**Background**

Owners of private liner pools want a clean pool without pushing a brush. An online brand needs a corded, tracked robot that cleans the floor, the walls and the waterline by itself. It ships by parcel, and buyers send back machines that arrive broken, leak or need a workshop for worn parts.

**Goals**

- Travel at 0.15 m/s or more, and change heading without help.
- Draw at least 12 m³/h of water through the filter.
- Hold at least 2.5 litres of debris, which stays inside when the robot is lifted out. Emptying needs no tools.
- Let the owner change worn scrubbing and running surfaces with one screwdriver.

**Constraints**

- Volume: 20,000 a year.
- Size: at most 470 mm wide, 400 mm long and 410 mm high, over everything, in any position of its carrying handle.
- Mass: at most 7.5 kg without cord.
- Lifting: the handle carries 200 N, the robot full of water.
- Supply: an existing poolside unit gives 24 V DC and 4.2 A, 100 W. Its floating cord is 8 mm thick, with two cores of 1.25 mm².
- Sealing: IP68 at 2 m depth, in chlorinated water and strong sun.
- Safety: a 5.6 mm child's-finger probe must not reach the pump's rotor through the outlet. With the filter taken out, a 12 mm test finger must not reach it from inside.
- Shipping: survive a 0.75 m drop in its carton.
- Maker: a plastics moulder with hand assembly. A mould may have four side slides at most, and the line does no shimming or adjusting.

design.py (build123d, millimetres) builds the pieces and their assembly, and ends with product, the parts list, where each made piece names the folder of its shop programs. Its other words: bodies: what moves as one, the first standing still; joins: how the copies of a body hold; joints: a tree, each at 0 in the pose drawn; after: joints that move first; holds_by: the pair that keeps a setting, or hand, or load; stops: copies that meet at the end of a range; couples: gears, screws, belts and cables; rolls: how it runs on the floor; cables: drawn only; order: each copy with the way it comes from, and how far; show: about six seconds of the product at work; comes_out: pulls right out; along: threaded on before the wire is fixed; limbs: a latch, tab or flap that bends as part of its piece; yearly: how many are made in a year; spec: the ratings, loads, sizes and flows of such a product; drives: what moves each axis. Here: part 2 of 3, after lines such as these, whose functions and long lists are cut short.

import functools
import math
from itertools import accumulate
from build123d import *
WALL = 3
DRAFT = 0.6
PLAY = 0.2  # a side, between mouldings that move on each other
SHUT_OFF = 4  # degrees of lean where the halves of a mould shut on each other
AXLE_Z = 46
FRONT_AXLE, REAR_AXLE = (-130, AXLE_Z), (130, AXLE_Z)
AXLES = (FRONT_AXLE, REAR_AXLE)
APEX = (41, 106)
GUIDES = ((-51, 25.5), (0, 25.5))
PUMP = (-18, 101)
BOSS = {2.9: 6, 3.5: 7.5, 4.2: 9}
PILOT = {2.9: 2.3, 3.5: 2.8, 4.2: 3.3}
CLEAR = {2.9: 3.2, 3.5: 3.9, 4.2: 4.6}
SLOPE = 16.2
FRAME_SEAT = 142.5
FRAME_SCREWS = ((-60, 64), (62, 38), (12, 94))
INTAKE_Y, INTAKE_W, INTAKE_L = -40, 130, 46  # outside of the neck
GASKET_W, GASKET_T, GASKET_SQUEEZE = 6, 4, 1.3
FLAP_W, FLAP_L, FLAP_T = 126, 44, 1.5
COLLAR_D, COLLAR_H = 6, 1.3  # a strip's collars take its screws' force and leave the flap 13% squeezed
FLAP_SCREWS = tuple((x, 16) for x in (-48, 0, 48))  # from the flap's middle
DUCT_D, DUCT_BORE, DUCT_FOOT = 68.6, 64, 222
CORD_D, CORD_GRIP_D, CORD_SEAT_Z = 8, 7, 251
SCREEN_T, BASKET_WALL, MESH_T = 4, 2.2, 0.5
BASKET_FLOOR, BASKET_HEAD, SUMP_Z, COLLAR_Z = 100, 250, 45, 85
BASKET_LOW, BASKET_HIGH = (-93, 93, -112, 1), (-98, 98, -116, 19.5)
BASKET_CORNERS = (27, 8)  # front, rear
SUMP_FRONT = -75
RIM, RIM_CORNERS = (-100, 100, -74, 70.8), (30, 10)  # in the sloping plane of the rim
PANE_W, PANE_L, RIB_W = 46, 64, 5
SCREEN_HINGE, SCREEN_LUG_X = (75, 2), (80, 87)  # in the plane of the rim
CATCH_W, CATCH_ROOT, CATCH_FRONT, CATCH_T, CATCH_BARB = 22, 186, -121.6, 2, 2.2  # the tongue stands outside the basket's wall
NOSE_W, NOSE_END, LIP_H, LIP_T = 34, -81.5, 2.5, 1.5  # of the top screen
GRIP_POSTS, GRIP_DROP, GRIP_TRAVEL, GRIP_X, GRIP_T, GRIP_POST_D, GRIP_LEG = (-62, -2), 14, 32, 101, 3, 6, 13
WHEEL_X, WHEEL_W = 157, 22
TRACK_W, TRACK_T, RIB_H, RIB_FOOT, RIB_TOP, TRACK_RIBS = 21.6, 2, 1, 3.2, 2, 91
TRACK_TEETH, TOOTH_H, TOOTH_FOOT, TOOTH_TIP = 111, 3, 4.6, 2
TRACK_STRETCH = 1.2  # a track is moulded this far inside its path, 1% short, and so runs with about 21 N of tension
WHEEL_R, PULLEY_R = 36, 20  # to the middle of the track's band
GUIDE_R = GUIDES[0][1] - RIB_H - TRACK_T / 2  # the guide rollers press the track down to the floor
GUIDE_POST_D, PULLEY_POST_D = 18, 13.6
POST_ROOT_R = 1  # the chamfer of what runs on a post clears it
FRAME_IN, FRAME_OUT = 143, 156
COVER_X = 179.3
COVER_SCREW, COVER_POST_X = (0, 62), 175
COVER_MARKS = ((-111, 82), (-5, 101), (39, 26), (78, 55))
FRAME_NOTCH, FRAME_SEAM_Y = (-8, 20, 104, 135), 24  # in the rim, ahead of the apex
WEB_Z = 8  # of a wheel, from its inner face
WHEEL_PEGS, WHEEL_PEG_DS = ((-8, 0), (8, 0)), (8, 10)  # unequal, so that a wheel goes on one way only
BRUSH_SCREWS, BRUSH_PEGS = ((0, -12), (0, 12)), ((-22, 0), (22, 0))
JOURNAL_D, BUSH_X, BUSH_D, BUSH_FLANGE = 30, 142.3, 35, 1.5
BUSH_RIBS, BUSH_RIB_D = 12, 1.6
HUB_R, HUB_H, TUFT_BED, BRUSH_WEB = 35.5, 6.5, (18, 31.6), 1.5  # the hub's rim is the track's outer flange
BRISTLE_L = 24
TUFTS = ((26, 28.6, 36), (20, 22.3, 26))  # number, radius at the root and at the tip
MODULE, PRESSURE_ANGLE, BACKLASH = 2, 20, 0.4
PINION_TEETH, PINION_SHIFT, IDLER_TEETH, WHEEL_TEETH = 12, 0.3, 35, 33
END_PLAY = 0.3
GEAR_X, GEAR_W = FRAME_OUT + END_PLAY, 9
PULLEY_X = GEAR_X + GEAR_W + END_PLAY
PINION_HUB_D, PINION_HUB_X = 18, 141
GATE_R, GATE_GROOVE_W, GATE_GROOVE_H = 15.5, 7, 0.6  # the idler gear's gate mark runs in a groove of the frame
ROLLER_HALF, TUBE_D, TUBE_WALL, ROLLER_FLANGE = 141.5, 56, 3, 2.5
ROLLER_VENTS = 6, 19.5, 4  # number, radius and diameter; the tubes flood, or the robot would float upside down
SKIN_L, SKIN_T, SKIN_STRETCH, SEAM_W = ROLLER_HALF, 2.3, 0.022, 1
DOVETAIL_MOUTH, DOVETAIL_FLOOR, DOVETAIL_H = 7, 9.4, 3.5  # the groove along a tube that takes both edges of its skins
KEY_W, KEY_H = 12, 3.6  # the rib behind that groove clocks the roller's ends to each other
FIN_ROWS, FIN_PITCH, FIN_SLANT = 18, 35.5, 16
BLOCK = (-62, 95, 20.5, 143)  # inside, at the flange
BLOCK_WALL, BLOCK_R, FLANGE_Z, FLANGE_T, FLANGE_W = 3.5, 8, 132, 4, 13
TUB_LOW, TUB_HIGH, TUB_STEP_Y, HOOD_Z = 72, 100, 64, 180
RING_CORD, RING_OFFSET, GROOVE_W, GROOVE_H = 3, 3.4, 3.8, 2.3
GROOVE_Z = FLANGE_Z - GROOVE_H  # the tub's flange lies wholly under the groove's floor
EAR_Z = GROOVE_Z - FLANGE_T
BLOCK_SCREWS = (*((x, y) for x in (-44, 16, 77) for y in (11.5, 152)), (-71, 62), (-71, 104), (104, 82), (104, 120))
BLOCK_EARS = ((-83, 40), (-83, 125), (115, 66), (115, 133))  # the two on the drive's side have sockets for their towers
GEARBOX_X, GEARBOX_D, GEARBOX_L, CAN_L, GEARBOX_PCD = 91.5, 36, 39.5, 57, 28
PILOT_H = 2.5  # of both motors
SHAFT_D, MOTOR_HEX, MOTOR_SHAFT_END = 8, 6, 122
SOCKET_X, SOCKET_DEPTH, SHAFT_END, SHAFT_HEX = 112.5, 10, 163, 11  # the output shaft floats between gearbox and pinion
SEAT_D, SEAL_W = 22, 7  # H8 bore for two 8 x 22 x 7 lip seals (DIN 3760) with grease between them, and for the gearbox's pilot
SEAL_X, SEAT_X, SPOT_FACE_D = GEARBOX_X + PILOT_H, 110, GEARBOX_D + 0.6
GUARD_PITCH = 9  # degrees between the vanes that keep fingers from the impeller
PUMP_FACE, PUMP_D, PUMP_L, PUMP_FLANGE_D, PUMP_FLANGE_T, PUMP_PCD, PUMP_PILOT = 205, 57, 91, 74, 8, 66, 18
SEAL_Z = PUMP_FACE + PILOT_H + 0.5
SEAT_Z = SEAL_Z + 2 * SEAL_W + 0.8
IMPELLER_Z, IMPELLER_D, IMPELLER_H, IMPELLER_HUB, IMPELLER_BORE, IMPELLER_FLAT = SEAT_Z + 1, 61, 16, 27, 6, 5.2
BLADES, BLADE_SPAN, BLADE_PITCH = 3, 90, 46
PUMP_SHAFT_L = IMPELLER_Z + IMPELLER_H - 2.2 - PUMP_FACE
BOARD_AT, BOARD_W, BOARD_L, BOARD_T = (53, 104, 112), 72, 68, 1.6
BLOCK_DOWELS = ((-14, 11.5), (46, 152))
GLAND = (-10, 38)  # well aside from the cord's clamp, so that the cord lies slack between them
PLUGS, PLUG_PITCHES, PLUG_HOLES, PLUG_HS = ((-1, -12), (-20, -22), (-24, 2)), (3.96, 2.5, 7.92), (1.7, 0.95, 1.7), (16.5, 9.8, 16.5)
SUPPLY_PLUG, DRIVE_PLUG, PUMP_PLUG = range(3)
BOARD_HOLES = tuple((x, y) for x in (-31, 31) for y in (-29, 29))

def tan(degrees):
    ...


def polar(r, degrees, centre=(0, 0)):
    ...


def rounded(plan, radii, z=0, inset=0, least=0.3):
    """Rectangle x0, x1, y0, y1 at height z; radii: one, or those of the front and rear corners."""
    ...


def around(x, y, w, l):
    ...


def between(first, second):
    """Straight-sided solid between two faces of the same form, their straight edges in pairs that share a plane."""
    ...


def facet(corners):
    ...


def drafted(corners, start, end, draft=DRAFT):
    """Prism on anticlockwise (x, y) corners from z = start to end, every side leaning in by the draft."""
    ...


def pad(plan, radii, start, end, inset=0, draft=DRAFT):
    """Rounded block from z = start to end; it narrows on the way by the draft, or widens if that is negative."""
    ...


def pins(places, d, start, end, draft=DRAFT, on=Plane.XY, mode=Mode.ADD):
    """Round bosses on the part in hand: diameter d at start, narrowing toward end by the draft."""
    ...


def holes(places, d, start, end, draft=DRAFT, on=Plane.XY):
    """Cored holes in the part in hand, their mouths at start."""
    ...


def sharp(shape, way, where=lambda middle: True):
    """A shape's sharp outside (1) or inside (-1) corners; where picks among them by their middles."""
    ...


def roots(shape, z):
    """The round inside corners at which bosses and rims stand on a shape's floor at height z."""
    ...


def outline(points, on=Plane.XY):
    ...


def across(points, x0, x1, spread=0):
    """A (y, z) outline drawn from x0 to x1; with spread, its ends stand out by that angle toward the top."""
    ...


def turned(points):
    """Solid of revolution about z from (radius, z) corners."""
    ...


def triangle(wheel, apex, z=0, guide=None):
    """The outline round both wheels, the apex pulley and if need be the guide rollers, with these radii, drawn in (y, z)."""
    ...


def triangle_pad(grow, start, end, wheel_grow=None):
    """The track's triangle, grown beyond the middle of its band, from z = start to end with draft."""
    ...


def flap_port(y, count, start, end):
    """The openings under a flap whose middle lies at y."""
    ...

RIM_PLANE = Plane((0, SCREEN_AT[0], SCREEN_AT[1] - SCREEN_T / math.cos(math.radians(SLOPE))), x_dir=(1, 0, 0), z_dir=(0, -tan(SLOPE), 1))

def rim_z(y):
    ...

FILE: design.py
def basket_plan(z):
    share = (z - BASKET_FLOOR) / (BASKET_HEAD - BASKET_FLOOR)
    return [low + (high - low) * share for low, high in zip(BASKET_LOW, BASKET_HIGH)]


def basket_wall(name):
    """The inner face of one wall: origin at the floor's height, y up the wall, and the way out."""
    k, out = {"left": (0, (-1, 0, 0)), "right": (1, (1, 0, 0)), "front": (2, (0, -1, 0)), "rear": (3, (0, 1, 0))}[name]
    out = Vector(out)
    way = out.X + out.Y
    foot, head = (out * (way * plan[k] - BASKET_WALL) + Vector(0, 0, z) for plan, z in ((BASKET_LOW, BASKET_FLOOR), (BASKET_HIGH, BASKET_HEAD)))
    along = Vector(0, 1, 0) if k < 2 else Vector(1, 0, 0)
    return Plane(foot, x_dir=along, z_dir=along.cross(head - foot)), out


def mesh_place(name):
    """Each panel lies in its wall, flush with the inner face."""
    plane, out = basket_wall(name)
    return (plane if plane.z_dir.dot(out) > 0 else plane.offset(-MESH_T)).location


def side_top(y):
    return rim_z(y) - BASKET_FLOOR - GRIP_DROP - 11


# Panels and their windows, as corners in the plane of each wall
MESHES = {
    "front": ((-64, 5), (64, 5), (64, 95), (14, 95), (14, 72), (-14, 72), (-14, 95), (-64, 95)),
    "rear": ((-82, 5), (82, 5), (82, 133), (-82, 133)),
    "side": ((-83, 5), (-9, 5), (-9, side_top(-9) + 3), (-83, side_top(-83) + 3)),
}


def windows(name):
    def pane(u0, u1, v0, v1, v2=None):
        return (u0, v0), (u1, v0), (u1, v1 if v2 is None else v2), (u0, v1)
    if name == "front":
        columns = [(u, u + 27.5) for u in (-61, -29.5, 2, 33.5)]
        inner = [((way * 2, 52), (way * 29.5, 52), (way * 29.5, 92), (way * 17, 92), (way * 17, 69), (way * 2, 69)) for way in (-1, 1)]
        return [pane(*c, 8, 48) for c in columns] + [pane(*c, 52, 92) for c in columns[::3]] + inner
    if name == "rear":
        return [pane(u, u + 36.5, v, v + 59) for u in (-79, -38.5, 2, 42.5) for v in (8, 71)]
    columns = ((-80, -48), (-44, -12))
    return [pane(*c, 8, 48) for c in columns] + [pane(*c, 52, side_top(c[0]), side_top(c[1])) for c in columns]


def mesh_panel(sketch):
    with BuildPart() as panel:
        extrude(sketch, amount=MESH_T, dir=(0, 0, 1))
    return panel.part


def make_front_mesh():
    return mesh_panel(outline(MESHES["front"]))


def make_rear_mesh():
    return mesh_panel(outline(MESHES["rear"]))


def make_side_mesh():
    return mesh_panel(outline(MESHES["side"]))


def make_top_mesh():
    x, y = 2 * PANE_W + 1, PANE_L + 1
    return mesh_panel(outline(((-x, y), (-x, -y + 14), (-x + 14, -y), (x - 14, -y), (x, -y + 14), (x, y))))


def basket_meshes():
    side_mesh = make_side_mesh()
    return [mesh_place(name) * mesh for name, mesh in (("front", make_front_mesh()), ("rear", make_rear_mesh()), ("left", side_mesh), ("right", side_mesh))]


@functools.cache
def basket_body(inset=0):
    """The basket's outer form, or with inset the room in it, not yet cut at the rim."""
    floor = BASKET_FLOOR + inset
    x0, x1, _, y1 = BASKET_LOW
    with BuildPart() as body:
        add(between(rounded(basket_plan(floor), BASKET_CORNERS, floor, inset),
                    rounded(basket_plan(BASKET_HEAD + inset), BASKET_CORNERS, BASKET_HEAD + inset, inset)))
        # The sump reaches down between the rollers' arches
        add(pad((x0 + 3, x1 - 3, SUMP_FRONT, y1 - 3), 7, floor + 0.5, SUMP_Z + inset, inset, 1))
        # The inlet's collar rises inside it
        add(pad(around(0, INTAKE_Y, INTAKE_W + 1.4, INTAKE_L + 1.4), 8.5, SUMP_Z - 1, COLLAR_Z - BASKET_WALL + inset, -inset), mode=Mode.SUBTRACT)
    return body.part


def grip_posts():
    return [(y, rim_z(y) - GRIP_DROP) for y in GRIP_POSTS]


def catch_z():
    """Height of the barb's underside, just over the nose of the top screen."""
    return rim_z(CATCH_FRONT) + SCREEN_T / math.cos(math.radians(SLOPE)) + PLAY


def catch_gap():
    """The room between the basket's wall and its tongue, and on both sides of the tongue."""
    wall = basket_plan(rim_z(CATCH_FRONT))[2] - 0.1
    return across(((wall - 0.4, CATCH_ROOT), (wall, 225), (CATCH_FRONT - 4, 225), (CATCH_FRONT - 4, CATCH_ROOT)), -CATCH_W / 2 - 2, CATCH_W / 2 + 2, DRAFT)


def make_basket():
    screws = [(x, INTAKE_Y + y) for x, y in FLAP_SCREWS]
    hinge = RIM_PLANE.from_local_coords((0, *SCREEN_HINGE))
    with BuildPart() as basket:
        add(basket_body())
        add(RIM_PLANE.location * pad(RIM, RIM_CORNERS, 0, -2, draft=0))
        add(RIM_PLANE.location * between(rounded(RIM, RIM_CORNERS, -2), rounded((-95, 95, -71.5, 65), RIM_CORNERS, -8)))
        split(bisect_by=RIM_PLANE, keep=Keep.BOTTOM)
        add(basket_body(BASKET_WALL), mode=Mode.SUBTRACT)
        for name in ("front", "rear", "left", "right"):
            plane, out = basket_wall(name)
            add([Solid.extrude(facet([plane.from_local_coords(p) - out for p in corners]), out * 5) for corners in windows(name)], mode=Mode.SUBTRACT)
        add(basket_meshes(), mode=Mode.SUBTRACT)
        # Inlet: three ports, and bosses for the flap's screws
        add(flap_port(INTAKE_Y, 3, COLLAR_Z + 1, COLLAR_Z - 4), mode=Mode.SUBTRACT)
        pins(screws, BOSS[2.9] + 0.2, COLLAR_Z - 1, COLLAR_Z - 10)
        holes(screws, PILOT[2.9] + 0.1, COLLAR_Z, COLLAR_Z - 10, 0.5)
        # Spring tongue on a land of the closed front wall; its barb holds the top screen, and three ribs take the finger
        top, front, back = catch_z(), CATCH_FRONT, CATCH_FRONT + CATCH_T
        wall, root = basket_plan(CATCH_ROOT)[2], CATCH_ROOT - BASKET_WALL
        add(Plane.XZ.location * pad((-CATCH_W / 2 - 2.5, CATCH_W / 2 + 2.5, root - 1, rim_z(wall) - 3), 1, -wall - 0.5, -wall + 1.5))
        add(catch_gap(), mode=Mode.SUBTRACT)
        tongue = ((wall + 0.5, root - 0.1), (wall + 0.5, CATCH_ROOT), (back + 0.9, CATCH_ROOT), (back + 0.3, CATCH_ROOT + 0.6), (back, top + 5), (front + 0.6, top + 5),
                  (front - CATCH_BARB, top + 0.6), (front - CATCH_BARB, top), (front, top), (front, root + 1), (front + 1, root))
        add(across(tongue, -CATCH_W / 2, CATCH_W / 2))
        add([Plane.XZ.location * pad(around(x, CATCH_ROOT + 12, 1.4, 7), 0.5, -front - 0.5, -front + 1, draft=2) for x in (-4, 0, 4)])
        for way in (-1, 1):
            # Lugs for the screws on which the screen swings
            rear = basket_plan(240)[3]
            with BuildSketch(Plane.YZ.offset(way * SCREEN_LUG_X[0])):
                with Locations((hinge.Y, hinge.Z)):
                    Circle(3.6)
                add(outline(((rear - 0.5, 236), (hinge.Y + 3.7, hinge.Z - 4), (hinge.Y + 3.6, hinge.Z), (hinge.Y - 3.6, hinge.Z),
                             (hinge.Y - 3.8, hinge.Z - 4.5), (rear - 0.5, hinge.Z - 5.5))))
            extrude(amount=way * (SCREEN_LUG_X[1] - SCREEN_LUG_X[0]))
            holes([(hinge.Y, hinge.Z)], PILOT[2.9], way * SCREEN_LUG_X[1], way * SCREEN_LUG_X[0], 0, Plane.YZ)
            # Cheeks that keep each handle from cocking, and the posts on which it slides
            for post, out in zip(GRIP_POSTS, (-1, 1)):
                y = post + out * (GRIP_LEG / 2 + PLAY + BASKET_WALL / 2)
                cheek = around(y, rim_z(y) - 10, BASKET_WALL, 18)
                add(Plane.YZ.location * pad(cheek, 0.6, way * (basket_plan(rim_z(y))[1] - 1.5), way * (GRIP_X + GRIP_T)))
            for y, z in grip_posts():
                wall = basket_plan(z)[1]
                pins([(y, z)], 9, way * (wall - 1), way * (GRIP_X - PLAY), on=Plane.YZ)
                pins([(y, z)], GRIP_POST_D, way * (GRIP_X - PLAY), way * (GRIP_X + GRIP_T + PLAY), on=Plane.YZ)
                holes([(y, z)], PILOT[2.9] + 0.1, way * (GRIP_X + GRIP_T + PLAY), way * (wall - 3), 0.5, Plane.YZ)
    return basket.part


def basket_mouth(inset):
    """In the plane of the rim: what is clear of the basket's walls by inset, down to the depth of the screen's lip."""
    room = RIM_PLANE.to_local_coords(basket_body(BASKET_WALL + inset))
    top, low = (room.intersect(Face.make_rect(300, 300, Plane.XY.offset(z))).face().moved(Pos(0, 0, -z)) for z in (0, -LIP_H))
    return top.intersect(low).face()


def make_top_screen():
    v, w = SCREEN_HINGE
    # The slot for the basket's tongue lies outside the wall; its front is upright when the screen is shut
    front = RIM_PLANE.to_local_coords(Vector(0, CATCH_FRONT - PLAY, catch_z() - PLAY)).Y
    rear = RIM_PLANE.to_local_coords(Vector(0, basket_plan(rim_z(CATCH_FRONT))[2] - 0.6, rim_z(CATCH_FRONT))).Y
    slot = ((front - (SCREEN_T + 1) * tan(SLOPE + 2), -1), (rear + 0.2, -1), (rear, SCREEN_T + 1), (front + tan(SLOPE + 2), SCREEN_T + 1))
    with BuildPart() as screen:
        add([pad((*RIM[:3], RIM[3] - 1), RIM_CORNERS, 0, SCREEN_T, draft=2), pad((-NOSE_W / 2, NOSE_W / 2, NOSE_END, RIM[2] + 2), (4, 0.5), 0, SCREEN_T, draft=2)])
        # A lip all round drops into the basket's mouth
        extrude(basket_mouth(PLAY).cut(basket_mouth(PLAY + LIP_T)), amount=LIP_H, dir=(0, 0, -1))
        with BuildPart(mode=Mode.SUBTRACT):
            # Eight panes, with round pads where the ribs cross, at the front and in one rear corner
            add(pad(around(0, 0, 4 * PANE_W - RIB_W, 2 * PANE_L - RIB_W), (22, 4), -0.1, SCREEN_T + 0.1, draft=0))
            for x in (-PANE_W, 0, PANE_W):
                with Locations((x, 0, SCREEN_T / 2)):
                    Box(RIB_W - 1, 2 * PANE_L, 2 * SCREEN_T, mode=Mode.SUBTRACT)
                    Cylinder(4.5, 2 * SCREEN_T, mode=Mode.SUBTRACT)
            Box(4 * PANE_W, RIB_W - 1, 3 * SCREEN_T, mode=Mode.SUBTRACT)
            with Locations((0, 4 - PANE_L, 0), (2 * PANE_W - 2, PANE_L - 4, 0)):
                Cylinder(11, 3 * SCREEN_T, mode=Mode.SUBTRACT)
        add(Pos(0, 0, (SCREEN_T - MESH_T) / 2) * make_top_mesh(), mode=Mode.SUBTRACT)
        add(across(slot, -CATCH_W / 2 - 0.8, CATCH_W / 2 + 0.8, -DRAFT), mode=Mode.SUBTRACT)
        for way in (-1, 1):
            outer = way * (SCREEN_LUG_X[0] - 0.3)
            with BuildSketch(Plane.YZ.offset(outer)):
                with Locations(SCREEN_HINGE):
                    Circle(3.3)
                add(outline(((RIM[3] - 2, w - 1.5), (v + 7, w - 1.5), (v + 7, w + 1.5), (RIM[3] - 2, w + 1.5))))  # its heel stops on the rim
            extrude(amount=-way * 10)
            holes([SCREEN_HINGE], CLEAR[2.9] + 0.1, outer, outer - way * 10, 0, Plane.YZ)
    return screen.part


def make_basket_handle():
    """Drawn in (y, z) as it sits, pressed down."""
    (y0, z0), (y1, _) = grip_posts()
    leg, up, down = GRIP_LEG / 2, GRIP_DROP + 8, GRIP_TRAVEL + 8
    slope = lambda y, dz: (y, z0 + (y - y0) * tan(SLOPE) + dz)
    with BuildPart() as handle:
        with BuildSketch() as frame:
            add(outline((slope(y0 - leg, -down), slope(y1 + leg, -down), slope(y1 + leg, up), slope(y0 - leg, up))))
            add(outline((slope(y0 + leg, 6 - down), slope(y1 - leg, 6 - down), slope(y1 - leg, up - 9), slope(y0 + leg, up - 9))), mode=Mode.SUBTRACT)
            fillet(frame.vertices(), 3)
            with Locations(*((y, z - GRIP_TRAVEL / 2) for y, z in grip_posts())):
                SlotOverall(GRIP_TRAVEL + GRIP_POST_D + 0.1, GRIP_POST_D + 2 * PLAY, 90, mode=Mode.SUBTRACT)
        extrude(amount=GRIP_T)
        # A row of shallow pockets in both faces of the top bar
        for z in (0, GRIP_T):
            with BuildSketch(Plane.XY.offset(z)):
                with Locations(*(slope(y0 + (k + 0.5) * (y1 - y0) / 4, up - 4.5) for k in range(4))):
                    RectangleRounded(13, 3.6, 0.8, rotation=SLOPE)
            extrude(amount=0.7, both=True, mode=Mode.SUBTRACT)
    return handle.part


def make_intake_gasket():
    neck = around(0, 0, INTAKE_W, INTAKE_L)
    with BuildPart() as gasket:
        with BuildSketch():
            add(rounded(neck, 8, inset=-GASKET_W - 0.5))
            add(rounded(neck, 8, inset=-0.5), mode=Mode.SUBTRACT)
        extrude(amount=GASKET_T)
    return gasket.part


def make_flap():
    with BuildPart() as flap:
        with BuildSketch():
            RectangleRounded(FLAP_W, FLAP_L, 5)
            with Locations(*FLAP_SCREWS):
                Circle(COLLAR_D / 2 + PLAY, mode=Mode.SUBTRACT)
        extrude(amount=FLAP_T)
    return flap.part


def make_flap_strip():
    with BuildPart() as strip:
        add(pad(around(0, FLAP_SCREWS[0][1], FLAP_W - 8, 10), 3, 0, WALL, draft=1))
        pins(FLAP_SCREWS, COLLAR_D, 0, -COLLAR_H, 1)
        for end in (WALL, -COLLAR_H):
            holes(FLAP_SCREWS, CLEAR[2.9], 0, end, -1)
    return strip.part


# ---- Running gear. Frames, covers and the track are drawn in (y, z), with their own z running out along x

@functools.cache
def track_line():
    """The middle of the track's band, and how far along it the front wheel's foremost point lies."""
    line = triangle(WHEEL_R, PULLEY_R, guide=GUIDE_R).wire()
    return line, line.param_at_point((FRONT_AXLE[0] - WHEEL_R, AXLE_Z, 0))


def track_corners(count, corners=((0, 0),)):
    """Corners of count teeth or ribs round the track, each (distance along the band, distance outward)."""
    line, start = track_line()
    middle, points = Vector(0, AXLE_Z + 15), []
    for k in range(count):
        for along, out in corners:
            place = (start + k / count + along / line.length) % 1
            point, way = line.position_at(place), line.tangent_at(place)
            normal = Vector(way.Y, -way.X)
            points.append(point + normal * math.copysign(1, normal.dot(point - middle)) * (out - TRACK_STRETCH))
    return points


def heading(start, end):
    return math.degrees(math.atan2(end[1] - start[1], end[0] - start[0]))


@functools.cache
def roller_turn(centre):
    """How far a roller and its wheels are turned: the wheels' gaps take the track's teeth, and a row of fins stands on the floor."""
    tooth = min(track_corners(TRACK_TEETH), key=lambda p: (p - Vector(centre) - Vector(math.copysign(WHEEL_R, centre[0]), 0)).length)
    gaps = [heading(centre, tuple(tooth)) + k * 360 / WHEEL_TEETH for k in range(WHEEL_TEETH)]
    return min(gaps, key=lambda turn: round(abs(math.remainder(turn, 360 / FIN_ROWS)), 2))


def make_track():
    back = TRACK_T / 2
    rib = ((-RIB_FOOT / 2, back), (-RIB_TOP / 2, back + RIB_H), (RIB_TOP / 2, back + RIB_H), (RIB_FOOT / 2, back))
    tooth = ((-TOOTH_FOOT / 2, -back), (-TOOTH_TIP / 2, -back - TOOTH_H), (TOOTH_TIP / 2, -back - TOOTH_H), (TOOTH_FOOT / 2, -back))
    with BuildPart() as track:
        with BuildSketch():
            add(facet(track_corners(TRACK_RIBS, rib)))
            add(facet(track_corners(TRACK_TEETH, tooth)), mode=Mode.SUBTRACT)
        extrude(amount=TRACK_W)
    return track.part


def pitch_r(teeth, shift=0):
    return MODULE * (teeth / 2 + shift)


def gear_outline(teeth, shift=0):
    """Involute teeth with round roots, a gap on the x axis."""
    base, tip = pitch_r(teeth) * math.cos(math.radians(PRESSURE_ANGLE)), pitch_r(teeth, shift + 1)
    start, step = max(base, pitch_r(teeth, shift - 1)), 360 / teeth

    def half(r):
        """Half the angle that a tooth takes up at radius r."""
        involute = lambda at: math.tan(math.acos(base / at)) - math.acos(base / at)
        return math.degrees((math.pi / 2 + 2 * shift * tan(PRESSURE_ANGLE) - BACKLASH / 2 / MODULE) / teeth + involute(pitch_r(teeth)) - involute(r))

    with BuildSketch() as sketch:
        with BuildLine():
            for k in range(teeth):
                middle = (k + 0.5) * step
                rising, falling = ([polar(r, middle + way * half(r)) for r in (start, (2 * start + tip) / 3, tip)] for way in (-1, 1))
                ThreePointArc(*rising)
                ThreePointArc(rising[-1], polar(tip, middle), falling[-1])
                ThreePointArc(*falling[::-1])
                ThreePointArc(falling[0], polar(pitch_r(teeth, shift - 1.25), middle + step / 2), polar(start, middle + step - half(start)))
        make_face()
    return sketch.sketch


def idler_centre():
    """The idler gear stands under the track, where it meshes with both the pinion and the rear wheel."""
    near, far = (pitch_r(IDLER_TEETH) + r for r in (pitch_r(PINION_TEETH, PINION_SHIFT), pitch_r(WHEEL_TEETH)))
    apart = math.dist(APEX, REAR_AXLE)
    return polar(near, heading(APEX, REAR_AXLE) - math.degrees(math.acos((near ** 2 + apart ** 2 - far ** 2) / (2 * near * apart))), APEX)


def meshing_turn(centre, teeth, mate, mate_teeth, mate_turn):
    """How far a gear is turned when its teeth lie in the gaps of its mate."""
    line = heading(mate, centre)
    return line + 180 + ((line - mate_turn) * mate_teeth + 180) / teeth


def make_wheel():
    """z runs outward from the inner face. The same teeth carry the track and mesh with the idler gear."""
    bore, web = 2 * (pitch_r(WHEEL_TEETH, -1.25) - 2.6), WEB_Z + WALL
    with BuildPart() as wheel:
        extrude(gear_outline(WHEEL_TEETH), amount=WHEEL_W, taper=DRAFT)
        holes([(0, 0)], bore, 0, WEB_Z)
        holes([(0, 0)], bore, WHEEL_W, web)
        fillet(sharp(wheel.part, -1, lambda p: math.hypot(p.X, p.Y) < bore / 2), 1)
        # Sockets for the roller end's pegs
        for peg, d in zip(WHEEL_PEGS, WHEEL_PEG_DS):
            pins([peg], d + 4.4, WEB_Z, 1)
            holes([peg], d + 0.25, 1, WEB_Z)
        holes(WHEEL_PEGS, CLEAR[3.5], WEB_Z, web, 0)
        # Spokes, and the bosses and sockets for a side brush
        spoke = pad((14, bore / 2 + 0.6, -0.9, 0.9), 0.4, web - 0.5, WHEEL_W - 2)
        with PolarLocations(0, 4, 45):
            add(spoke)
        pins(BRUSH_SCREWS + BRUSH_PEGS, BOSS[3.5] + 0.5, web, WHEEL_W)
        holes(BRUSH_SCREWS, PILOT[3.5] + 0.1, WHEEL_W, WEB_Z + 1.5, 0.5)
        holes(BRUSH_PEGS, 4.3, WHEEL_W, web)
    return wheel.part


def flatted(d, flat, start, end, draft=0):
    """Round shaft or bore with a flat toward +x; flat is the size across."""
    with BuildPart() as shaft:
        with BuildSketch(Plane.XY.offset(start)):
            Circle(d / 2)
            with Locations((flat, 0)):
                Rectangle(d, d, mode=Mode.SUBTRACT)
        extrude(amount=end - start, taper=draft)
    return shaft.part


def hexagon(across_flats, start, end, draft=0):
    return drafted([polar(across_flats / math.sqrt(3), 60 * k) for k in range(6)], start, end, draft)


def make_pinion():
    """z runs outward from the teeth's inner face. The hub runs in the frame, and the journal carries the right pulley."""
    tail, floor, end = PINION_HUB_X - GEAR_X, SHAFT_END + 0.5 - GEAR_X, COVER_X - END_PLAY - GEAR_X
    with BuildPart() as pinion:
        extrude(gear_outline(PINION_TEETH, PINION_SHIFT), amount=GEAR_W, taper=DRAFT)
        pins([(0, 0)], PINION_HUB_D, 0, tail, 0.5)
        pins([(0, 0)], PULLEY_POST_D, GEAR_W, end, 0.5)
        chamfer(pinion.edges().group_by(Axis.Z)[0] + pinion.edges().group_by(Axis.Z)[-1], 0.4)
        holes([(0, 0)], PULLEY_POST_D - 4, end, floor)
        # The output shaft can rock by a degree in its socket
        add([hexagon(SHAFT_HEX + 0.7, tail, floor, DRAFT), hexagon(SHAFT_HEX + 1.7, tail, tail + 0.6, 45)], mode=Mode.SUBTRACT)
    return pinion.part


def running_bore(post, length, lead):
    """Bore of the part in hand, which runs on a post, with a chamfer as wide as lead."""
    holes([(0, 0)], post + 2 * PLAY, 0, length, 0.5)
    holes([(0, 0)], post + 2 * PLAY + 2 * lead, 0, lead + 0.1, 45)


def make_idler_gear():
    length, rim, hub = COVER_X - END_PLAY - GEAR_X, pitch_r(IDLER_TEETH, -1.25) - WALL, GUIDE_POST_D / 2 + WALL
    with BuildPart() as gear:
        extrude(gear_outline(IDLER_TEETH), amount=GEAR_W, taper=DRAFT)
        # Six pockets leave a web with spokes
        with BuildPart(mode=Mode.SUBTRACT) as pockets:
            with BuildSketch(Plane.XY.offset(GEAR_W)) as mouths:
                Circle(rim)
                Circle(hub, mode=Mode.SUBTRACT)
                with PolarLocations(rim / 2, 6):
                    Rectangle(rim + 2, 1.7, mode=Mode.SUBTRACT)
                fillet(mouths.vertices(), 2)
            extrude(amount=WALL - GEAR_W, taper=DRAFT)
            fillet(pockets.edges().group_by(Axis.Z)[0], WALL / 2)
        pins([(0, 0)], 2 * hub, GEAR_W, length)
        running_bore(GUIDE_POST_D, length, POST_ROOT_R)
    return gear.part


def plain_roller(r, post, length, lead):
    """Free roller under the track's teeth; r reaches to the middle of the band."""
    rim = 2 * (r - TRACK_T / 2 - TOOTH_H)
    with BuildPart() as roller:
        pins([(0, 0)], rim, 0, length, 0.8)
        holes([(0, 0)], rim - 2 * WALL, length, WALL, 1)
        pins([(0, 0)], post + 2 * WALL, WALL, length)
        running_bore(post, length, lead)
    return roller.part


def make_pulley():
    return plain_roller(PULLEY_R, PULLEY_POST_D, COVER_X - END_PLAY - PULLEY_X, 0.5)


def make_guide_roller():
    return plain_roller(GUIDE_R, GUIDE_POST_D, COVER_X - END_PLAY - GEAR_X, POST_ROOT_R)


@functools.cache
def frame_body(inset=0):
    """A side frame's outer form, or with inset the room in it; the wall is thicker round the axles."""
    top, grow = FRAME_OUT - (WALL if inset else 0), TRACK_T / 2 + 0.7
    relief = ((118 + inset, 0), (100 + inset / 3, 14.5 + inset), (-100 - inset / 3, 14.5 + inset), (-118 - inset, 0))
    with BuildPart() as body:
        if inset:
            add(triangle_pad(grow - inset, FRAME_IN - 1, top, grow - 1.8 * inset))
            add(drafted(relief, FRAME_IN - 1, top, -DRAFT), mode=Mode.SUBTRACT)
        else:
            add(triangle_pad(grow, top, FRAME_IN))
            add(drafted(relief, top, FRAME_IN, -DRAFT), mode=Mode.SUBTRACT)
        fillet(body.edges().group_by(Axis.Z)[-1], inset / 2 if inset else 1.5)
    return body.part


def hollow_posts(places):
    """Posts on the frame in hand, out to the cover."""
    pins(places, GUIDE_POST_D, FRAME_OUT, COVER_X, 0.5)
    holes(places, GUIDE_POST_D - 4, FRAME_OUT - WALL, COVER_X, 0.5)


@functools.cache
def frame_plate():
    """What both side frames share."""
    plate = FRAME_OUT - WALL
    with BuildPart() as frame:
        add(frame_body())
        add(frame_body(2.3), mode=Mode.SUBTRACT)
        # Ribbed band round each end
        with BuildPart(mode=Mode.PRIVATE) as pocket:
            add(pad((WHEEL_R - 0.4, WHEEL_R + 4, -3.6, 3.6), 0.5, FRAME_IN - 0.5, FRAME_IN + 6.5))
        add([Pos(*centre) * Rot(0, 0, middle + turn) * pocket.part for centre, middle in ((FRONT_AXLE, 180), (REAR_AXLE, 0))
             for turn in range(-70, 71, 14)], mode=Mode.SUBTRACT)
        # Notch and fine seam in the top of the rim
        add(pad(FRAME_NOTCH, 1, FRAME_IN - 0.5, plate), mode=Mode.SUBTRACT)
        with BuildPart(mode=Mode.SUBTRACT):
            add(pad((FRAME_SEAM_Y - 0.5, FRAME_SEAM_Y + 0.5, *FRAME_NOTCH[2:]), 0.3, FRAME_IN - 0.5, plate))
            add(triangle_pad(TRACK_T / 2 + 0.2, FRAME_OUT, FRAME_IN - 1), mode=Mode.SUBTRACT)
        # Keyed seats for the bushes
        pins(AXLES, BUSH_D + 5.4, plate + 0.5, BUSH_X + BUSH_FLANGE)
        holes(AXLES, BUSH_D, BUSH_X + BUSH_FLANGE, FRAME_OUT)
        add([pad(around(y, z + BUSH_D / 2, 4.2, 8), 0.5, FRAME_IN, FRAME_IN + 4) for y, z in AXLES], mode=Mode.SUBTRACT)
        # Screw wells that centre on the hull's bosses
        pins(FRAME_SCREWS, 14, plate + 0.5, FRAME_SEAT - 2)
        holes(FRAME_SCREWS, 9.4, FRAME_OUT, FRAME_SEAT + WALL)
        holes(FRAME_SCREWS, BOSS[4.2] + 0.4, FRAME_SEAT - 2, FRAME_SEAT, 5)
        holes(FRAME_SCREWS, CLEAR[4.2], FRAME_SEAT, FRAME_SEAT + WALL, 0)
        # Posts for the guide rollers and the cover
        hollow_posts(GUIDES)
        pins([COVER_SCREW], 9, FRAME_OUT, COVER_POST_X)
        holes([COVER_SCREW], PILOT[3.5] + 0.1, COVER_POST_X, COVER_POST_X - 11, 0.5)
        holes([COVER_SCREW], 4.2, plate, COVER_POST_X - 11)
        fillet(roots(frame.part, plate), WALL / 2)
    return frame.part


def make_right_frame():
    with BuildPart() as frame:
        add(frame_plate())
        # The bearing of the pinion's hub, and the idler gear's post with the groove round it
        pins([APEX], PINION_HUB_D + 5.4, FRAME_OUT - WALL + 0.5, FRAME_IN)
        fillet(roots(frame.part, FRAME_OUT - WALL), WALL / 2)
        holes([APEX], PINION_HUB_D + 2 * PLAY, FRAME_OUT, FRAME_IN, 0.5)
        holes([APEX], PINION_HUB_D + 2 * PLAY + 1, FRAME_OUT, FRAME_OUT - 0.6, 45)
        hollow_posts([idler_centre()])
        fillet(roots(frame.part, FRAME_OUT), POST_ROOT_R)
        inner, outer, floor = GATE_R - GATE_GROOVE_W / 2, GATE_R + GATE_GROOVE_W / 2, FRAME_OUT - GATE_GROOVE_H
        with Locations(idler_centre()):
            add(turned(((inner, FRAME_OUT), (inner + GATE_GROOVE_H, floor), (outer - GATE_GROOVE_H, floor), (outer, FRAME_OUT))), mode=Mode.SUBTRACT)
        fillet(roots(frame.part, floor), WALL / 2)
    return frame.part


def make_left_frame():
    shoulder = PULLEY_X - END_PLAY
    with BuildPart() as frame:
        add(frame_plate())
        # Stepped post for the pulley
        pins([APEX], GUIDE_POST_D, FRAME_OUT, shoulder)
        pins([APEX], PULLEY_POST_D, shoulder, COVER_X, 0.5)
        holes([APEX], GUIDE_POST_D - 4, FRAME_OUT - WALL, shoulder - 2)
        holes([APEX], PULLEY_POST_D - 3.9, shoulder - 2, COVER_X, 0.5)
        fillet(roots(frame.part, FRAME_OUT), POST_ROOT_R)
    return mirror(frame.part, Plane.XY)

def post_spigots(places):
    """Spigots on the cover in hand, for the frame's posts."""
    pins(places, GUIDE_POST_D - 4.7, COVER_X, COVER_X - 4, 2)
    holes(places, GUIDE_POST_D - 8, COVER_X - 4, COVER_X)


@functools.cache
def cover_plate():
    """What both side covers share."""
    face = COVER_X + WALL
    with BuildPart() as cover:
        with BuildSketch(Plane.XY.offset(COVER_X)) as plate:
            add(triangle(WHEEL_R - 0.5, PULLEY_R - 0.5, guide=GUIDE_R - 0.5))
            with Locations(*AXLES):
                Circle(HUB_R + 1.5, mode=Mode.SUBTRACT)
            for way in (-1, 1):  # blunt the four horns beside the wheels
                add(outline(((way * 106, 0), (way * 170, 0), (way * 170, 100), (way * 119, 100), (way * 119, AXLE_Z), (way * 106, AXLE_Z))), mode=Mode.SUBTRACT)
            add(outline(((33, 0), (51, 22), (76, 22), (100, 0))), mode=Mode.SUBTRACT)
            fillet(plate.vertices().filter_by(lambda v: 30 < v.X < 95 and v.Y < 25), 4)
        extrude(amount=WALL)
        chamfer(cover.edges().group_by(Axis.Z)[-1], 0.7)
        # Round recesses over pulley and guide rollers, and small marks
        holes([APEX], 34, face, face - 1, 50)
        pins([APEX], 24, face - 1, face - 0.5, 50)
        holes(GUIDES, 26, face, face - 0.7, 50)
        holes(COVER_MARKS, 4.5, face, face - 0.4, 60)
        holes([APEX], 4.5, face - 0.5, face - 0.9, 60)
        # Spigots for the pulley's journal and the frame's posts, and the well of the centre screw
        pins([APEX], PULLEY_POST_D - 4.4, COVER_X, COVER_X - 9, 0.5)
        holes([APEX], PULLEY_POST_D - 8, COVER_X - 9, COVER_X)
        post_spigots(GUIDES)
        pins([COVER_SCREW], 11.2, COVER_X, COVER_POST_X)
        holes([COVER_SCREW], 7.2, face, COVER_POST_X + 2)
        holes([COVER_SCREW], CLEAR[3.5], COVER_POST_X, COVER_POST_X + 2, 0)
        for y, length in ((-45, 82), (27, 46)):
            add(pad(around(y, COVER_SCREW[1], length, 1.5), 0.5, COVER_X + 0.5, COVER_X - 3))
    return cover.part


def make_right_cover():
    with BuildPart() as cover:
        add(cover_plate())
        post_spigots([idler_centre()])
    return cover.part


def make_left_cover():
    return mirror(cover_plate(), Plane.XY)


def make_bush():
    """Crush ribs centre it in its keyed seat, and the roller's flange keeps it there."""
    length, bore, body = FRAME_OUT - BUSH_X - 0.2, JOURNAL_D / 2 + PLAY, BUSH_D / 2 - 0.25
    with BuildPart() as bush:
        with BuildSketch(Plane.XZ):
            Polygon((bore + 0.5, 0), (body + 2.8, 0), (body + 2.8, BUSH_FLANGE), (body, BUSH_FLANGE),
                    (body - (length - 0.6 - BUSH_FLANGE) * tan(DRAFT), length - 0.6), (body - 0.5, length), (bore - 0.13, length), (bore, 0.5), align=None)
        revolve(axis=Axis.Z)
        pins([polar(BUSH_D / 2 + 0.04 - BUSH_RIB_D / 2, 90 + (k + 0.5) * 360 / BUSH_RIBS) for k in range(BUSH_RIBS)], BUSH_RIB_D, BUSH_FLANGE, length - 1)
        add(pad((-1.9, 1.9, body - 1, body + 2.5), 0.4, BUSH_FLANGE - 0.5, BUSH_FLANGE + 2.8))
    return bush.part


def dovetail(play=0):
    """Section of a tube's groove, on the x axis."""
    top, neck, floor = TUBE_D / 2 - play, TUBE_D / 2 - 1, TUBE_D / 2 - DOVETAIL_H + play
    mouth, wide = DOVETAIL_MOUTH / 2 - play, DOVETAIL_FLOOR / 2 - play
    return (top, mouth), (neck, mouth), (floor + 0.6, wide), (floor, wide), (floor, -wide), (floor + 0.6, -wide), (neck, -mouth), (top, -mouth)


def tube_key(play=0):
    """Section of the rib inside a tube, on the x axis; its flanks flare into the wall."""
    bore, half = TUBE_D / 2 - TUBE_WALL, KEY_W / 2 + play
    return (bore - KEY_H - play, -half), (bore + 0.5, -half - 2), (bore + 0.5, half + 2), (bore - KEY_H - play, half)


def make_roller_tube():
    with BuildPart() as tube:
        with BuildSketch():
            Circle(TUBE_D / 2)
            Circle(TUBE_D / 2 - TUBE_WALL, mode=Mode.SUBTRACT)
            add(outline(tube_key()))
            add(outline(dovetail()), mode=Mode.SUBTRACT)
        extrude(amount=ROLLER_HALF - ROLLER_FLANGE, both=True)
    return tube.part


def make_roller_end():
    """z runs outward from the end of the tube."""
    start = ROLLER_HALF - ROLLER_FLANGE
    plug, nose, pegs = TUBE_D / 2 - TUBE_WALL - 0.05, WHEEL_X - 0.5 - start, WHEEL_X + WEB_Z - start
    with BuildPart() as end:
        with BuildSketch(Plane.XZ):
            Polygon((0, nose), (JOURNAL_D / 2 - 0.6, nose), (JOURNAL_D / 2 - 0.13, nose - 0.5), (JOURNAL_D / 2, ROLLER_FLANGE),
                    (TUBE_D / 2, ROLLER_FLANGE), (TUBE_D / 2, 0),
                    (plug, 0), (plug - 0.14, -15.4), (plug - 0.7, -16), (plug - 2.1, -16), (plug - 2.4, 0),
                    (JOURNAL_D / 2 - 2.4, 0), (JOURNAL_D / 2 - 2.6, nose - WALL), (0, nose - WALL), align=None)
        revolve(axis=Axis.Z)
        add(drafted(tube_key(0.05), 0, -17, -DRAFT), mode=Mode.SUBTRACT)  # keyway for the tube's rib
        add(drafted(dovetail(-PLAY), ROLLER_FLANGE, 0), mode=Mode.SUBTRACT)  # the tube's groove runs on through the flange
        for peg, d in zip(WHEEL_PEGS, WHEEL_PEG_DS):
            pins([peg], d, nose, pegs)
        holes(WHEEL_PEGS, PILOT[3.5] + 0.1, pegs, nose - WALL, 0.5)
        count, r, d = ROLLER_VENTS
        holes([polar(r, (k + 0.5) * 360 / count) for k in range(count)], d, ROLLER_FLANGE, 0, 1)
    return end.part


def fin(start, end, slant=0):
    """One fin on the x axis, from z = start to end; slant is its angle to the roller's axis."""
    half = (end - start) / 2
    root, tip = TUBE_D / 2 + SKIN_T - 0.8, math.sqrt(AXLE_Z ** 2 - (half * tan(slant)) ** 2)
    section = lambda z, lean: facet([(root, -0.85, z), (tip, -0.5, z + lean), (tip, 0.5, z + lean), (root, 0.85, z)])
    return between(section(-half, 0.5), section(half, -0.5)).rotate(Axis.X, -slant).translate((0, 0, start + half))


def fin_row(row):
    """Direction of a row of fins; the last one stands beside the seam."""
    return (row + 0.5) * 360 / FIN_ROWS


def roller_skin(length, fins):
    """Wrap-round mat along z, about its middle. The lips along its seam hook into the tube's groove, and the button pulls one out again."""
    outside = TUBE_D / 2 + SKIN_T
    with BuildPart() as mat:
        with BuildSketch():
            Circle(outside)
            Circle(TUBE_D / 2 * (1 - SKIN_STRETCH), mode=Mode.SUBTRACT)
            add(outline(dovetail(0.1)))
            with Locations((outside, 0)):
                Rectangle(outside, SEAM_W, mode=Mode.SUBTRACT)
        extrude(amount=length / 2, both=True)
        add(fins)
        button = Plane.YZ.rotated((0, 0, fin_row(FIN_ROWS - 1)))
        pins([(0, 0)], 9, outside - 1, outside + 6, 3, button)
        holes([(0, 0)], 5, outside + 6, outside + 0.2, 3, button)
    return mat.part


def make_straight_skin():
    length, fins = SKIN_L - 0.6, []
    for row in range(FIN_ROWS):
        shift = FIN_PITCH / 2 * (1 - row % 2)  # every second row is staggered
        slits = [-length / 2 - 0.7, *(z + shift for z in (-2 * FIN_PITCH, -FIN_PITCH, 0, FIN_PITCH) if z + shift > -length / 2), length / 2 + 0.7]
        for start, end in zip(slits, slits[1:]):
            gap = 7 if row == FIN_ROWS - 1 else 0.9  # room for the button
            fins.append(fin(start + (gap if start == 0 else 0.9), end - (gap if end == 0 else 0.9)).rotate(Axis.Z, fin_row(row)))
    return roller_skin(length, fins)


def make_right_skin():
    length, fins = ROLLER_HALF - SKIN_L / 2 - 0.6, []
    for row in range(FIN_ROWS):
        gap = 6 if row in (FIN_ROWS - 2, FIN_ROWS - 1, 0) else 0.9
        for start, end in ((-length / 2 + 0.2, -gap), (gap, length / 2 - 0.2)):
            fins.append(fin(start, end, FIN_SLANT).rotate(Axis.Z, fin_row(row)))
    return roller_skin(length, fins)


def make_left_skin():
    return mirror(make_right_skin(), Plane.XY)


def make_brush_hub():
    seat = TUFT_BED[1] + PLAY
    with BuildPart() as hub:
        with BuildSketch(Plane.XZ):
            Polygon((0, 0), (HUB_R, 0), (HUB_R - 0.1, HUB_H - 0.6), (HUB_R - 0.7, HUB_H), (seat + 0.4, HUB_H), (seat + 0.05, HUB_H - 0.8),
                    (seat, WALL), (0, WALL), align=None)
        revolve(axis=Axis.Z)
        pins(BRUSH_PEGS, 4, 0, -4, 2)
        holes(BRUSH_SCREWS, CLEAR[3.5], 0, WALL, 0)
    return hub.part


def make_bristle_ring():
    """Two rings of nylon tufts on a backing disc, as a brush maker sells them."""
    inner, outer = TUFT_BED
    height = HUB_H - WALL
    with BuildPart() as brush:
        pins([(0, 0)], 2 * outer, 0, height, 0)
        holes([(0, 0)], 2 * inner, height, BRUSH_WEB, 0)
        holes(BRUSH_SCREWS, CLEAR[3.5], 0, BRUSH_WEB, 0)
        strands = []
        for count, root, tip in TUFTS:
            square = lambda r, spot, size, z: facet([(*polar(size, 90 * k + 20, (r + spot[0], spot[1])), z) for k in range(4)])
            tuft = [between(square(root, polar(1.9 * (k < 6), 60 * k), 0.9, height - 0.3),
                            square(tip, polar(2.9 * (k < 6), 60 * k), 1.4, height + BRISTLE_L - k % 3 * 0.7)) for k in range(7)]
            strands += [strand.rotate(Axis.Z, k * 360 / count) for k in range(count) for strand in tuft]
        add(strands)
    return brush.part


# ---- Sealed motor block; none of it shows from outside

def flange(start, end):
    return pad(BLOCK, BLOCK_R, start, end, -FLANGE_W)


@functools.cache
def tub_body(inset=0):
    """The tub's outer form with its flange, or with inset the room in it."""
    with BuildPart() as body:
        add(pad(BLOCK, BLOCK_R, FLANGE_Z, TUB_LOW + inset, inset - BLOCK_WALL, 1))
        step, floor = TUB_STEP_Y + BLOCK_WALL - inset, TUB_HIGH + inset
        add(across(((step - 1, 60), (step, floor), (170, floor), (170, 60)), -90, 120), mode=Mode.SUBTRACT)
        fillet(sharp(body.part, -1), BLOCK_WALL / 2 + inset)
        fillet(sharp(body.part, 1, lambda p: p.Z < EAR_Z), 1.5 * BLOCK_WALL - inset)
        if not inset:
            add(flange(GROOVE_Z, EAR_Z))
            fillet(sharp(body.part, -1, lambda p: p.Z < GROOVE_Z - 1), BLOCK_WALL / 2)
        # The wall steps in where the gearbox bears on it
        with BuildPart(mode=Mode.SUBTRACT) as bay:
            add(pad((GEARBOX_X + BLOCK_WALL - 0.1, 130, 0, APEX[0] + GEARBOX_D / 2 - 1), 2.2, EAR_Z + inset, 60, -inset, -DRAFT))
            if not inset:
                fillet(bay.edges().group_by(Axis.Z)[-1], 1.5)
    return body.part


def gearbox_screws(centre=(0, 0)):
    return [polar(GEARBOX_PCD / 2, 45 + 90 * k, centre) for k in range(4)]


def gusset(place, reach, drop):
    """Rib under the tub's flange, square to the nearest wall and in line with a place."""
    x0, x1, y0, y1 = BLOCK
    foot = min(max(place[0], x0), x1), min(max(place[1], y0), y1)
    rib = across(((2, EAR_Z + 1), (2, EAR_Z - drop), (reach, EAR_Z - 1), (reach, EAR_Z + 1)), -1.2, 1.2, DRAFT)
    return Pos(*foot) * Rot(0, 0, heading(foot, place) - 90) * rib


def board_screws():
    return [(BOARD_AT[0] + x, BOARD_AT[1] + y) for x, y in BOARD_HOLES]


def make_motor_tub():
    boss_z, groove = FLANGE_Z - 14, GROOVE_W / 2
    low, high = TUB_LOW + BLOCK_WALL, TUB_HIGH + BLOCK_WALL
    with BuildPart() as tub:
        add(tub_body())
        # The groove's outer wall and the stops for the cover stand on the flange, and ribs tie bosses and ears to the wall
        add(pad(BLOCK, BLOCK_R, GROOVE_Z, FLANGE_Z, -RING_OFFSET - groove - 2))
        pins(BLOCK_SCREWS + BLOCK_DOWELS, BOSS[3.5] - 0.3, GROOVE_Z, FLANGE_Z)
        pins(BLOCK_SCREWS, BOSS[3.5] - 0.3, EAR_Z, boss_z)
        for x, y in BLOCK_EARS:
            add(pad(around(x - math.copysign(4, x), y, 22, 14), 6.5, GROOVE_Z, EAR_Z))
        add([*(gusset(place, 8, 14) for place in BLOCK_SCREWS), *(gusset(place, 14.5, 16) for place in BLOCK_EARS)])
        pins(BLOCK_EARS[2:], BOSS[4.2] + 3.6, EAR_Z, EAR_Z - 2.5)
        holes(BLOCK_EARS[2:], BOSS[4.2] + 0.5, EAR_Z - 2.5, EAR_Z, 6)
        # Boss for the seals, with the tubes for the gearbox's screws
        pins([APEX], SEAT_D + 6.4, GEARBOX_X + 2, SEAT_X, on=Plane.YZ)
        pins(gearbox_screws(APEX), 7.4, GEARBOX_X + 2, SEAT_X, on=Plane.YZ)
        add(tub_body(BLOCK_WALL), mode=Mode.SUBTRACT)
        # The gearbox bears on a spot face, and its pilot enters the seals' own bore and is their stop
        holes([APEX], SPOT_FACE_D, GEARBOX_X - 1, GEARBOX_X, 0, Plane.YZ)
        holes([APEX], SEAT_D, SEAT_X, GEARBOX_X - 1, 0, Plane.YZ)
        holes([APEX], SEAT_D + 0.6, SEAT_X, SEAT_X - 0.9, 20, Plane.YZ)
        holes(gearbox_screws(APEX), 3.2, GEARBOX_X - 1, SEAT_X, 0, Plane.YZ)
        # Groove for a 3 mm O-ring
        with BuildSketch(Plane.XY.offset(FLANGE_Z)):
            add(rounded(BLOCK, BLOCK_R, inset=-RING_OFFSET - groove))
            add(rounded(BLOCK, BLOCK_R, inset=-RING_OFFSET + groove), mode=Mode.SUBTRACT)
        extrude(amount=-GROOVE_H, mode=Mode.SUBTRACT)
        holes(BLOCK_SCREWS, PILOT[3.5] + 0.2, FLANGE_Z, boss_z, 0.5)
        holes(BLOCK_EARS, CLEAR[4.2], GROOVE_Z, EAR_Z)
        holes(BLOCK_DOWELS, 3.2, FLANGE_Z, FLANGE_Z - 4)
        # Bosses for the board, and a cradle that catches the drive motor's can in a knock
        pins(board_screws(), BOSS[2.9], high - 0.5, BOARD_AT[2])
        holes(board_screws(), PILOT[2.9] + 0.1, BOARD_AT[2], high - 0.5, 0.5)
        with BuildPart():
            add(pad(around(10, APEX[0], 2.2, 28), 0.5, low - 0.5, APEX[1] - 13))
            holes([APEX], GEARBOX_D + 0.8, 5, 15, 0, Plane.YZ)
    return tub.part


@functools.cache
def hood_body(inset=0):
    """The cover's outer form without its flange, or with inset the room in it."""
    with BuildPart() as body:
        add(pad(BLOCK, BLOCK_R, FLANGE_Z, HOOD_Z - inset, inset - BLOCK_WALL, 1))
        fillet(body.edges().group_by(Axis.Z)[-1], 4 - inset)
        pins([PUMP], PUMP_FLANGE_D + 1 + 2 * (BLOCK_WALL - inset), PUMP_FACE + BLOCK_WALL - inset, HOOD_Z - BLOCK_WALL - 1, -1)
        fillet(body.edges().group_by(Axis.Z)[-1], BLOCK_WALL + 0.4 - inset)
    return body.part


def pump_screws():
    return [polar(PUMP_PCD / 2, 45 + 90 * k, PUMP) for k in range(4)]


def make_motor_cover():
    top = PUMP_FACE + BLOCK_WALL
    with BuildPart() as cover:
        add(hood_body())
        add(flange(FLANGE_Z, FLANGE_Z + FLANGE_T))
        fillet(sharp(cover.part, -1), BLOCK_WALL / 2)
        add(hood_body(BLOCK_WALL), mode=Mode.SUBTRACT)
        holes(BLOCK_SCREWS, CLEAR[3.5], FLANGE_Z + FLANGE_T, FLANGE_Z)
        pins(BLOCK_DOWELS, 3, FLANGE_Z, FLANGE_Z - 3, 3)
        # Blind bosses for the pump motor, its pilot, and the seat of two lip seals on a shoulder
        pins(pump_screws(), BOSS[3.5], top - 0.5, DUCT_FOOT - 1.5)
        holes(pump_screws(), PILOT[3.5] + 0.1, PUMP_FACE, DUCT_FOOT - 3.5, 0.5)
        pins([PUMP], SEAT_D + 6.4, top - 0.5, SEAT_Z)
        fillet(roots(cover.part, top), BLOCK_WALL / 2)
        holes([PUMP], SEAT_D, SEAT_Z, SEAL_Z, 0)
        holes([PUMP], SEAT_D + 0.6, SEAT_Z, SEAT_Z - 0.9, 20)
        holes([PUMP], PUMP_PILOT + 0.2, PUMP_FACE, top)
        # Guard vanes stand between the bosses, and both reach up to the foot of the duct
        guard = pad((31, PUMP_FLANGE_D / 2, -0.9, 0.9), 0.6, top - 0.5, DUCT_FOOT - 1.5)
        add([Pos(*PUMP) * Rot(0, 0, 45 + quarter + (k + 0.5) * GUARD_PITCH) * guard
             for quarter in range(0, 360, 90) for k in range(1, 90 // GUARD_PITCH - 1)])
        holes([GLAND], 16.3, HOOD_Z, HOOD_Z - BLOCK_WALL)  # for an M16 x 1.5 gland
    return cover.part


def make_o_ring():
    path = rounded(BLOCK, BLOCK_R, inset=-RING_OFFSET).wire()
    with BuildPart() as o_ring:
        with BuildSketch(Plane(path @ 0, z_dir=path % 0)):
            Circle(RING_CORD / 2)
        sweep(path=path)
    return o_ring.part


def make_output_shaft():
    """Hexagon bar; z runs from the mouth of the socket that takes the gearbox's shaft."""
    length, corner, socket = SHAFT_END - SOCKET_X, SHAFT_HEX / math.sqrt(3), MOTOR_HEX + 0.2
    with BuildPart() as shaft:
        add(hexagon(SHAFT_HEX, 0, length))
        add(turned(((0, 0), (SHAFT_HEX / 2 - 0.2, 0), (corner + 0.2, 1.2), (corner + 0.2, length - 1.2), (SHAFT_HEX / 2 - 0.2, length), (0, length))),
            mode=Mode.INTERSECT)
        add(hexagon(socket, 0, SOCKET_DEPTH), mode=Mode.SUBTRACT)
        # The drilled hole goes deeper, and takes the broach's chips
        depth = SOCKET_DEPTH + 3
        add(turned(((0, 0), (socket / 2 + 0.7, 0), (socket / 2 - 0.1, 0.8), (socket / 2 - 0.1, depth), (0, depth + (socket / 2 - 0.1) / tan(70)))), mode=Mode.SUBTRACT)
    return shaft.part


def blade_sections(low=None):
    """Radial sections of one impeller blade, a left-handed screw surface; with low, of all that lies under its middle, spreading toward its foot."""
    root, sections = IMPELLER_HUB / 2 - 1, []
    for k, reach in enumerate((-4, -0.8, 0, 0, 0, -0.8, -4)):
        turn, tip = BLADE_SPAN * k / 6, IMPELLER_D / 2 + reach
        z = 1.7 + BLADE_PITCH * turn / 360
        corners = (root, 0, z - 1.2), (tip, 0, z - 0.7), (tip, 0, z + 0.7), (root, 0, z + 1.2)
        if low:
            spread = (z - low) * tan(SHUT_OFF)
            aside = spread * (1 - k / 3)
            corners = (root - 0.5, aside, low), (IMPELLER_D + spread, aside, low), (IMPELLER_D, 0, z), (root - 0.5, 0, z)
        sections.append(Wire.make_polygon(corners).rotate(Axis.Z, -turn))
    return sections


def make_impeller():
    with BuildPart() as impeller:
        # The hub narrows upward, but downward under each blade, where the other half of the mould forms it
        pins([(0, 0)], IMPELLER_HUB, 0, IMPELLER_H, 1)
        chamfer(impeller.edges().group_by(Axis.Z)[-1], 1)
        foot = Solid.make_cone(IMPELLER_HUB / 2 + 0.05, IMPELLER_HUB / 2 + 0.4, IMPELLER_H) & Solid.make_loft(blade_sections(-1))
        blade = Solid.make_loft(blade_sections())
        add([solid.rotate(Axis.Z, k * 360 / BLADES) for k in range(BLADES) for solid in (foot, blade)])
        # It is a bell that keeps sand off the seals
        holes([(0, 0)], IMPELLER_HUB - 4.4, 0, IMPELLER_H - 2, 1)
        pins([(0, 0)], IMPELLER_BORE + 5.4, IMPELLER_H - 2, 0)
        add(flatted(IMPELLER_BORE + 0.38, IMPELLER_FLAT + 0.38, 0, IMPELLER_H - 2, DRAFT), mode=Mode.SUBTRACT)
        holes([(0, 0)], IMPELLER_BORE + 0.8, 0, 0.3, 45)
        holes([(0, 0)], 3.2, IMPELLER_H, IMPELLER_H - 2, 0)
    return impeller.part


def make_board():
    with BuildPart() as board:
        with BuildSketch():
            RectangleRounded(BOARD_W, BOARD_L, 3)
            with Locations(*BOARD_HOLES):
                Circle(CLEAR[2.9] / 2, mode=Mode.SUBTRACT)
            for (x, y), pitch, d in zip(PLUGS, PLUG_PITCHES, PLUG_HOLES):
                with Locations((x, y - pitch / 2), (x, y + pitch / 2)):
                    Circle(d / 2, mode=Mode.SUBTRACT)
        extrude(amount=BOARD_T)
    return board.part


# ---- Bought parts

def make_gearbox():
    with BuildPart() as gearbox:
        pins([(0, 0)], GEARBOX_D, 0, -GEARBOX_L, 0)
        chamfer(gearbox.edges().filter_by(GeomType.CIRCLE), 0.4)
        pins([(0, 0)], SEAT_D - 0.03, 0, PILOT_H, 0)
        chamfer(gearbox.edges().group_by(Axis.Z)[-1], 0.3)
        holes(gearbox_screws(), 3, 0, -8, 0)
        holes([(0, 0)], SHAFT_D + 0.2, PILOT_H, -7, 0)
    return gearbox.part


def make_drive_motor():
    end = -GEARBOX_L - CAN_L
    with BuildPart() as motor:
        pins([(0, 0)], GEARBOX_D - 0.2, -GEARBOX_L, end, 0)
        fillet(motor.edges().group_by(Axis.Z)[0], 1)
        pins([(0, 0)], 11.5, end, end - 2, 0)
        with Locations((12, 0, end - 2.5), (-12, 0, end - 2.5)):
            Box(0.5, 3.2, 7)  # terminals
    return motor.part


def make_gearbox_shaft():
    """The seals' lips pass over the hexagon and ride up a cone."""
    land, end = SEAT_X - GEARBOX_X, MOTOR_SHAFT_END - GEARBOX_X
    with BuildPart() as shaft:
        pins([(0, 0)], SHAFT_D, -7, land, 0)
        pins([(0, 0)], SHAFT_D, land, land + 1.4, 20)
        add([hexagon(MOTOR_HEX, land + 1.4, end - 0.6), hexagon(MOTOR_HEX, end - 0.6, end, 45)])
    return shaft.part


def make_pump_motor():
    """The flange's face lies on z = 0; the can hangs below it."""
    with BuildPart() as motor:
        pins([(0, 0)], PUMP_D, 0, -PUMP_L, 0)
        fillet(motor.edges().group_by(Axis.Z)[0], 4)
        pins([(0, 0)], PUMP_FLANGE_D, 0, -PUMP_FLANGE_T, 0)
        pins([(0, 0)], PUMP_PILOT, 0, PILOT_H, 0)
        pins([(0, 0)], 26, -PUMP_L, -PUMP_L - 8, 0)
        holes([(x - PUMP[0], y - PUMP[1]) for x, y in pump_screws()], CLEAR[3.5], 0, -PUMP_FLANGE_T, 0)
        holes([(0, 0)], SHAFT_D + 0.2, PILOT_H, -12, 0)
        with Locations(*((PUMP_D / 2 + 1, y, 8 - PUMP_L) for y in (-5, 5))):
            Box(7, 4.8, 0.8)  # terminals
    return motor.part


def make_pump_shaft():
    shoulder, end = IMPELLER_Z - PUMP_FACE, PUMP_SHAFT_L
    with BuildPart() as shaft:
        pins([(0, 0)], SHAFT_D, -12, shoulder - 0.8, 0)
        pins([(0, 0)], SHAFT_D, shoulder - 0.8, shoulder, 20)
        add(flatted(IMPELLER_BORE, IMPELLER_FLAT, shoulder, end))
        holes([(0, 0)], 3, end, end - 10, 0)  # M3
    return shaft.part


def make_lip_seal():
    """8 x 22 x 7, unfitted: its rubber case is oversize (ISO 6194) and its lip undersize. The open side with the spring is +z."""
    r, out = SHAFT_D / 2, SEAT_D / 2 + 0.12
    with BuildPart() as seal:
        with BuildSketch(Plane.XZ):
            Polygon((out - 0.5, 0), (out, 0.7), (out, 6.3), (out - 0.5, SEAL_W), (out - 1.7, SEAL_W), (out - 2, 2), (r + 2.1, 2), (r + 1.8, 3),
                    (r + 2.6, 4.6), (r + 2.1, 6.6), (r + 1.6, 6.6), (r - 0.25, 5), (r + 1.4, 2), (r + 1.5, 0), align=None)
        revolve(axis=Axis.Z)
    return seal.part


def tube(outside, inside, length):
    with BuildPart() as piece:
        pins([(0, 0)], outside, 0, length, 0)
        if inside:
            holes([(0, 0)], inside, 0, length, 0)
    return piece.part


def make_gland():
    """M16 x 1.5 with its sealing ring and dome nut, closed on the cord."""
    with BuildPart() as gland:
        add(turned(((CORD_D / 2 + 0.1, -8), (7.3, -8), (8, -7.3), (8, 0), (9.5, 0), (9.5, 1), (8, 1), (8, 6.5), (9.1, 6.5), (9.1, 17), (8, 21),
                    (6, 23), (CORD_D / 2 + 0.1, 23))))
        add([hexagon(19, 1, 5.5), hexagon(19, 6.5, 14.5)])
        holes([(0, 0)], CORD_D + 0.2, 0, 15, 0)
    return gland.part


def make_gland_nut():
    with BuildPart() as nut:
        add(hexagon(22, 0, -5))
        holes([(0, 0)], 16, 0, -5, 0)
    return nut.part


def vh_connector(plug):
    """JST VH header with two posts along y, and its plug latched on."""
    pitch = PLUG_PITCHES[plug]
    with BuildPart() as connector:
        add(pad(around(0, 0, 8.5, pitch + 3.9), 0.3, 0, 3.2, draft=0))
        add(pad(around(0, 0, 7, pitch + 3.9), 0.3, 3.2, PLUG_HS[plug], draft=0))
        add(pad(around(4.4, 0, 2.4, 4.6), 0.3, 4.5, 13, draft=0))
        pins([(0, pole * pitch / 2) for pole in (-1, 1)], 1.5, 0, -3.7, 0)
    return connector.part


def make_connector():
    return vh_connector(SUPPLY_PLUG)


def make_pump_connector():
    return vh_connector(PUMP_PLUG)


def make_drive_connector():
    """JST XA header with two posts along y, and its plug latched in."""
    pitch = PLUG_PITCHES[DRIVE_PLUG]
    with BuildPart() as connector:
        add(pad(around(0, 0, 6.4, pitch + 5), 0.3, 0, 7.6, draft=0))
        add(pad(around(0, 0, 4.4, pitch + 3.4), 0.3, 7.6, PLUG_HS[DRIVE_PLUG], draft=0))
        add(pad(around(3.2, 0, 2.4, 3.6), 0.3, 4.5, PLUG_HS[DRIVE_PLUG], draft=0))
        pins([(0, pole * pitch / 2) for pole in (-1, 1)], 0.8, 0, -3.2, 0)
    return connector.part
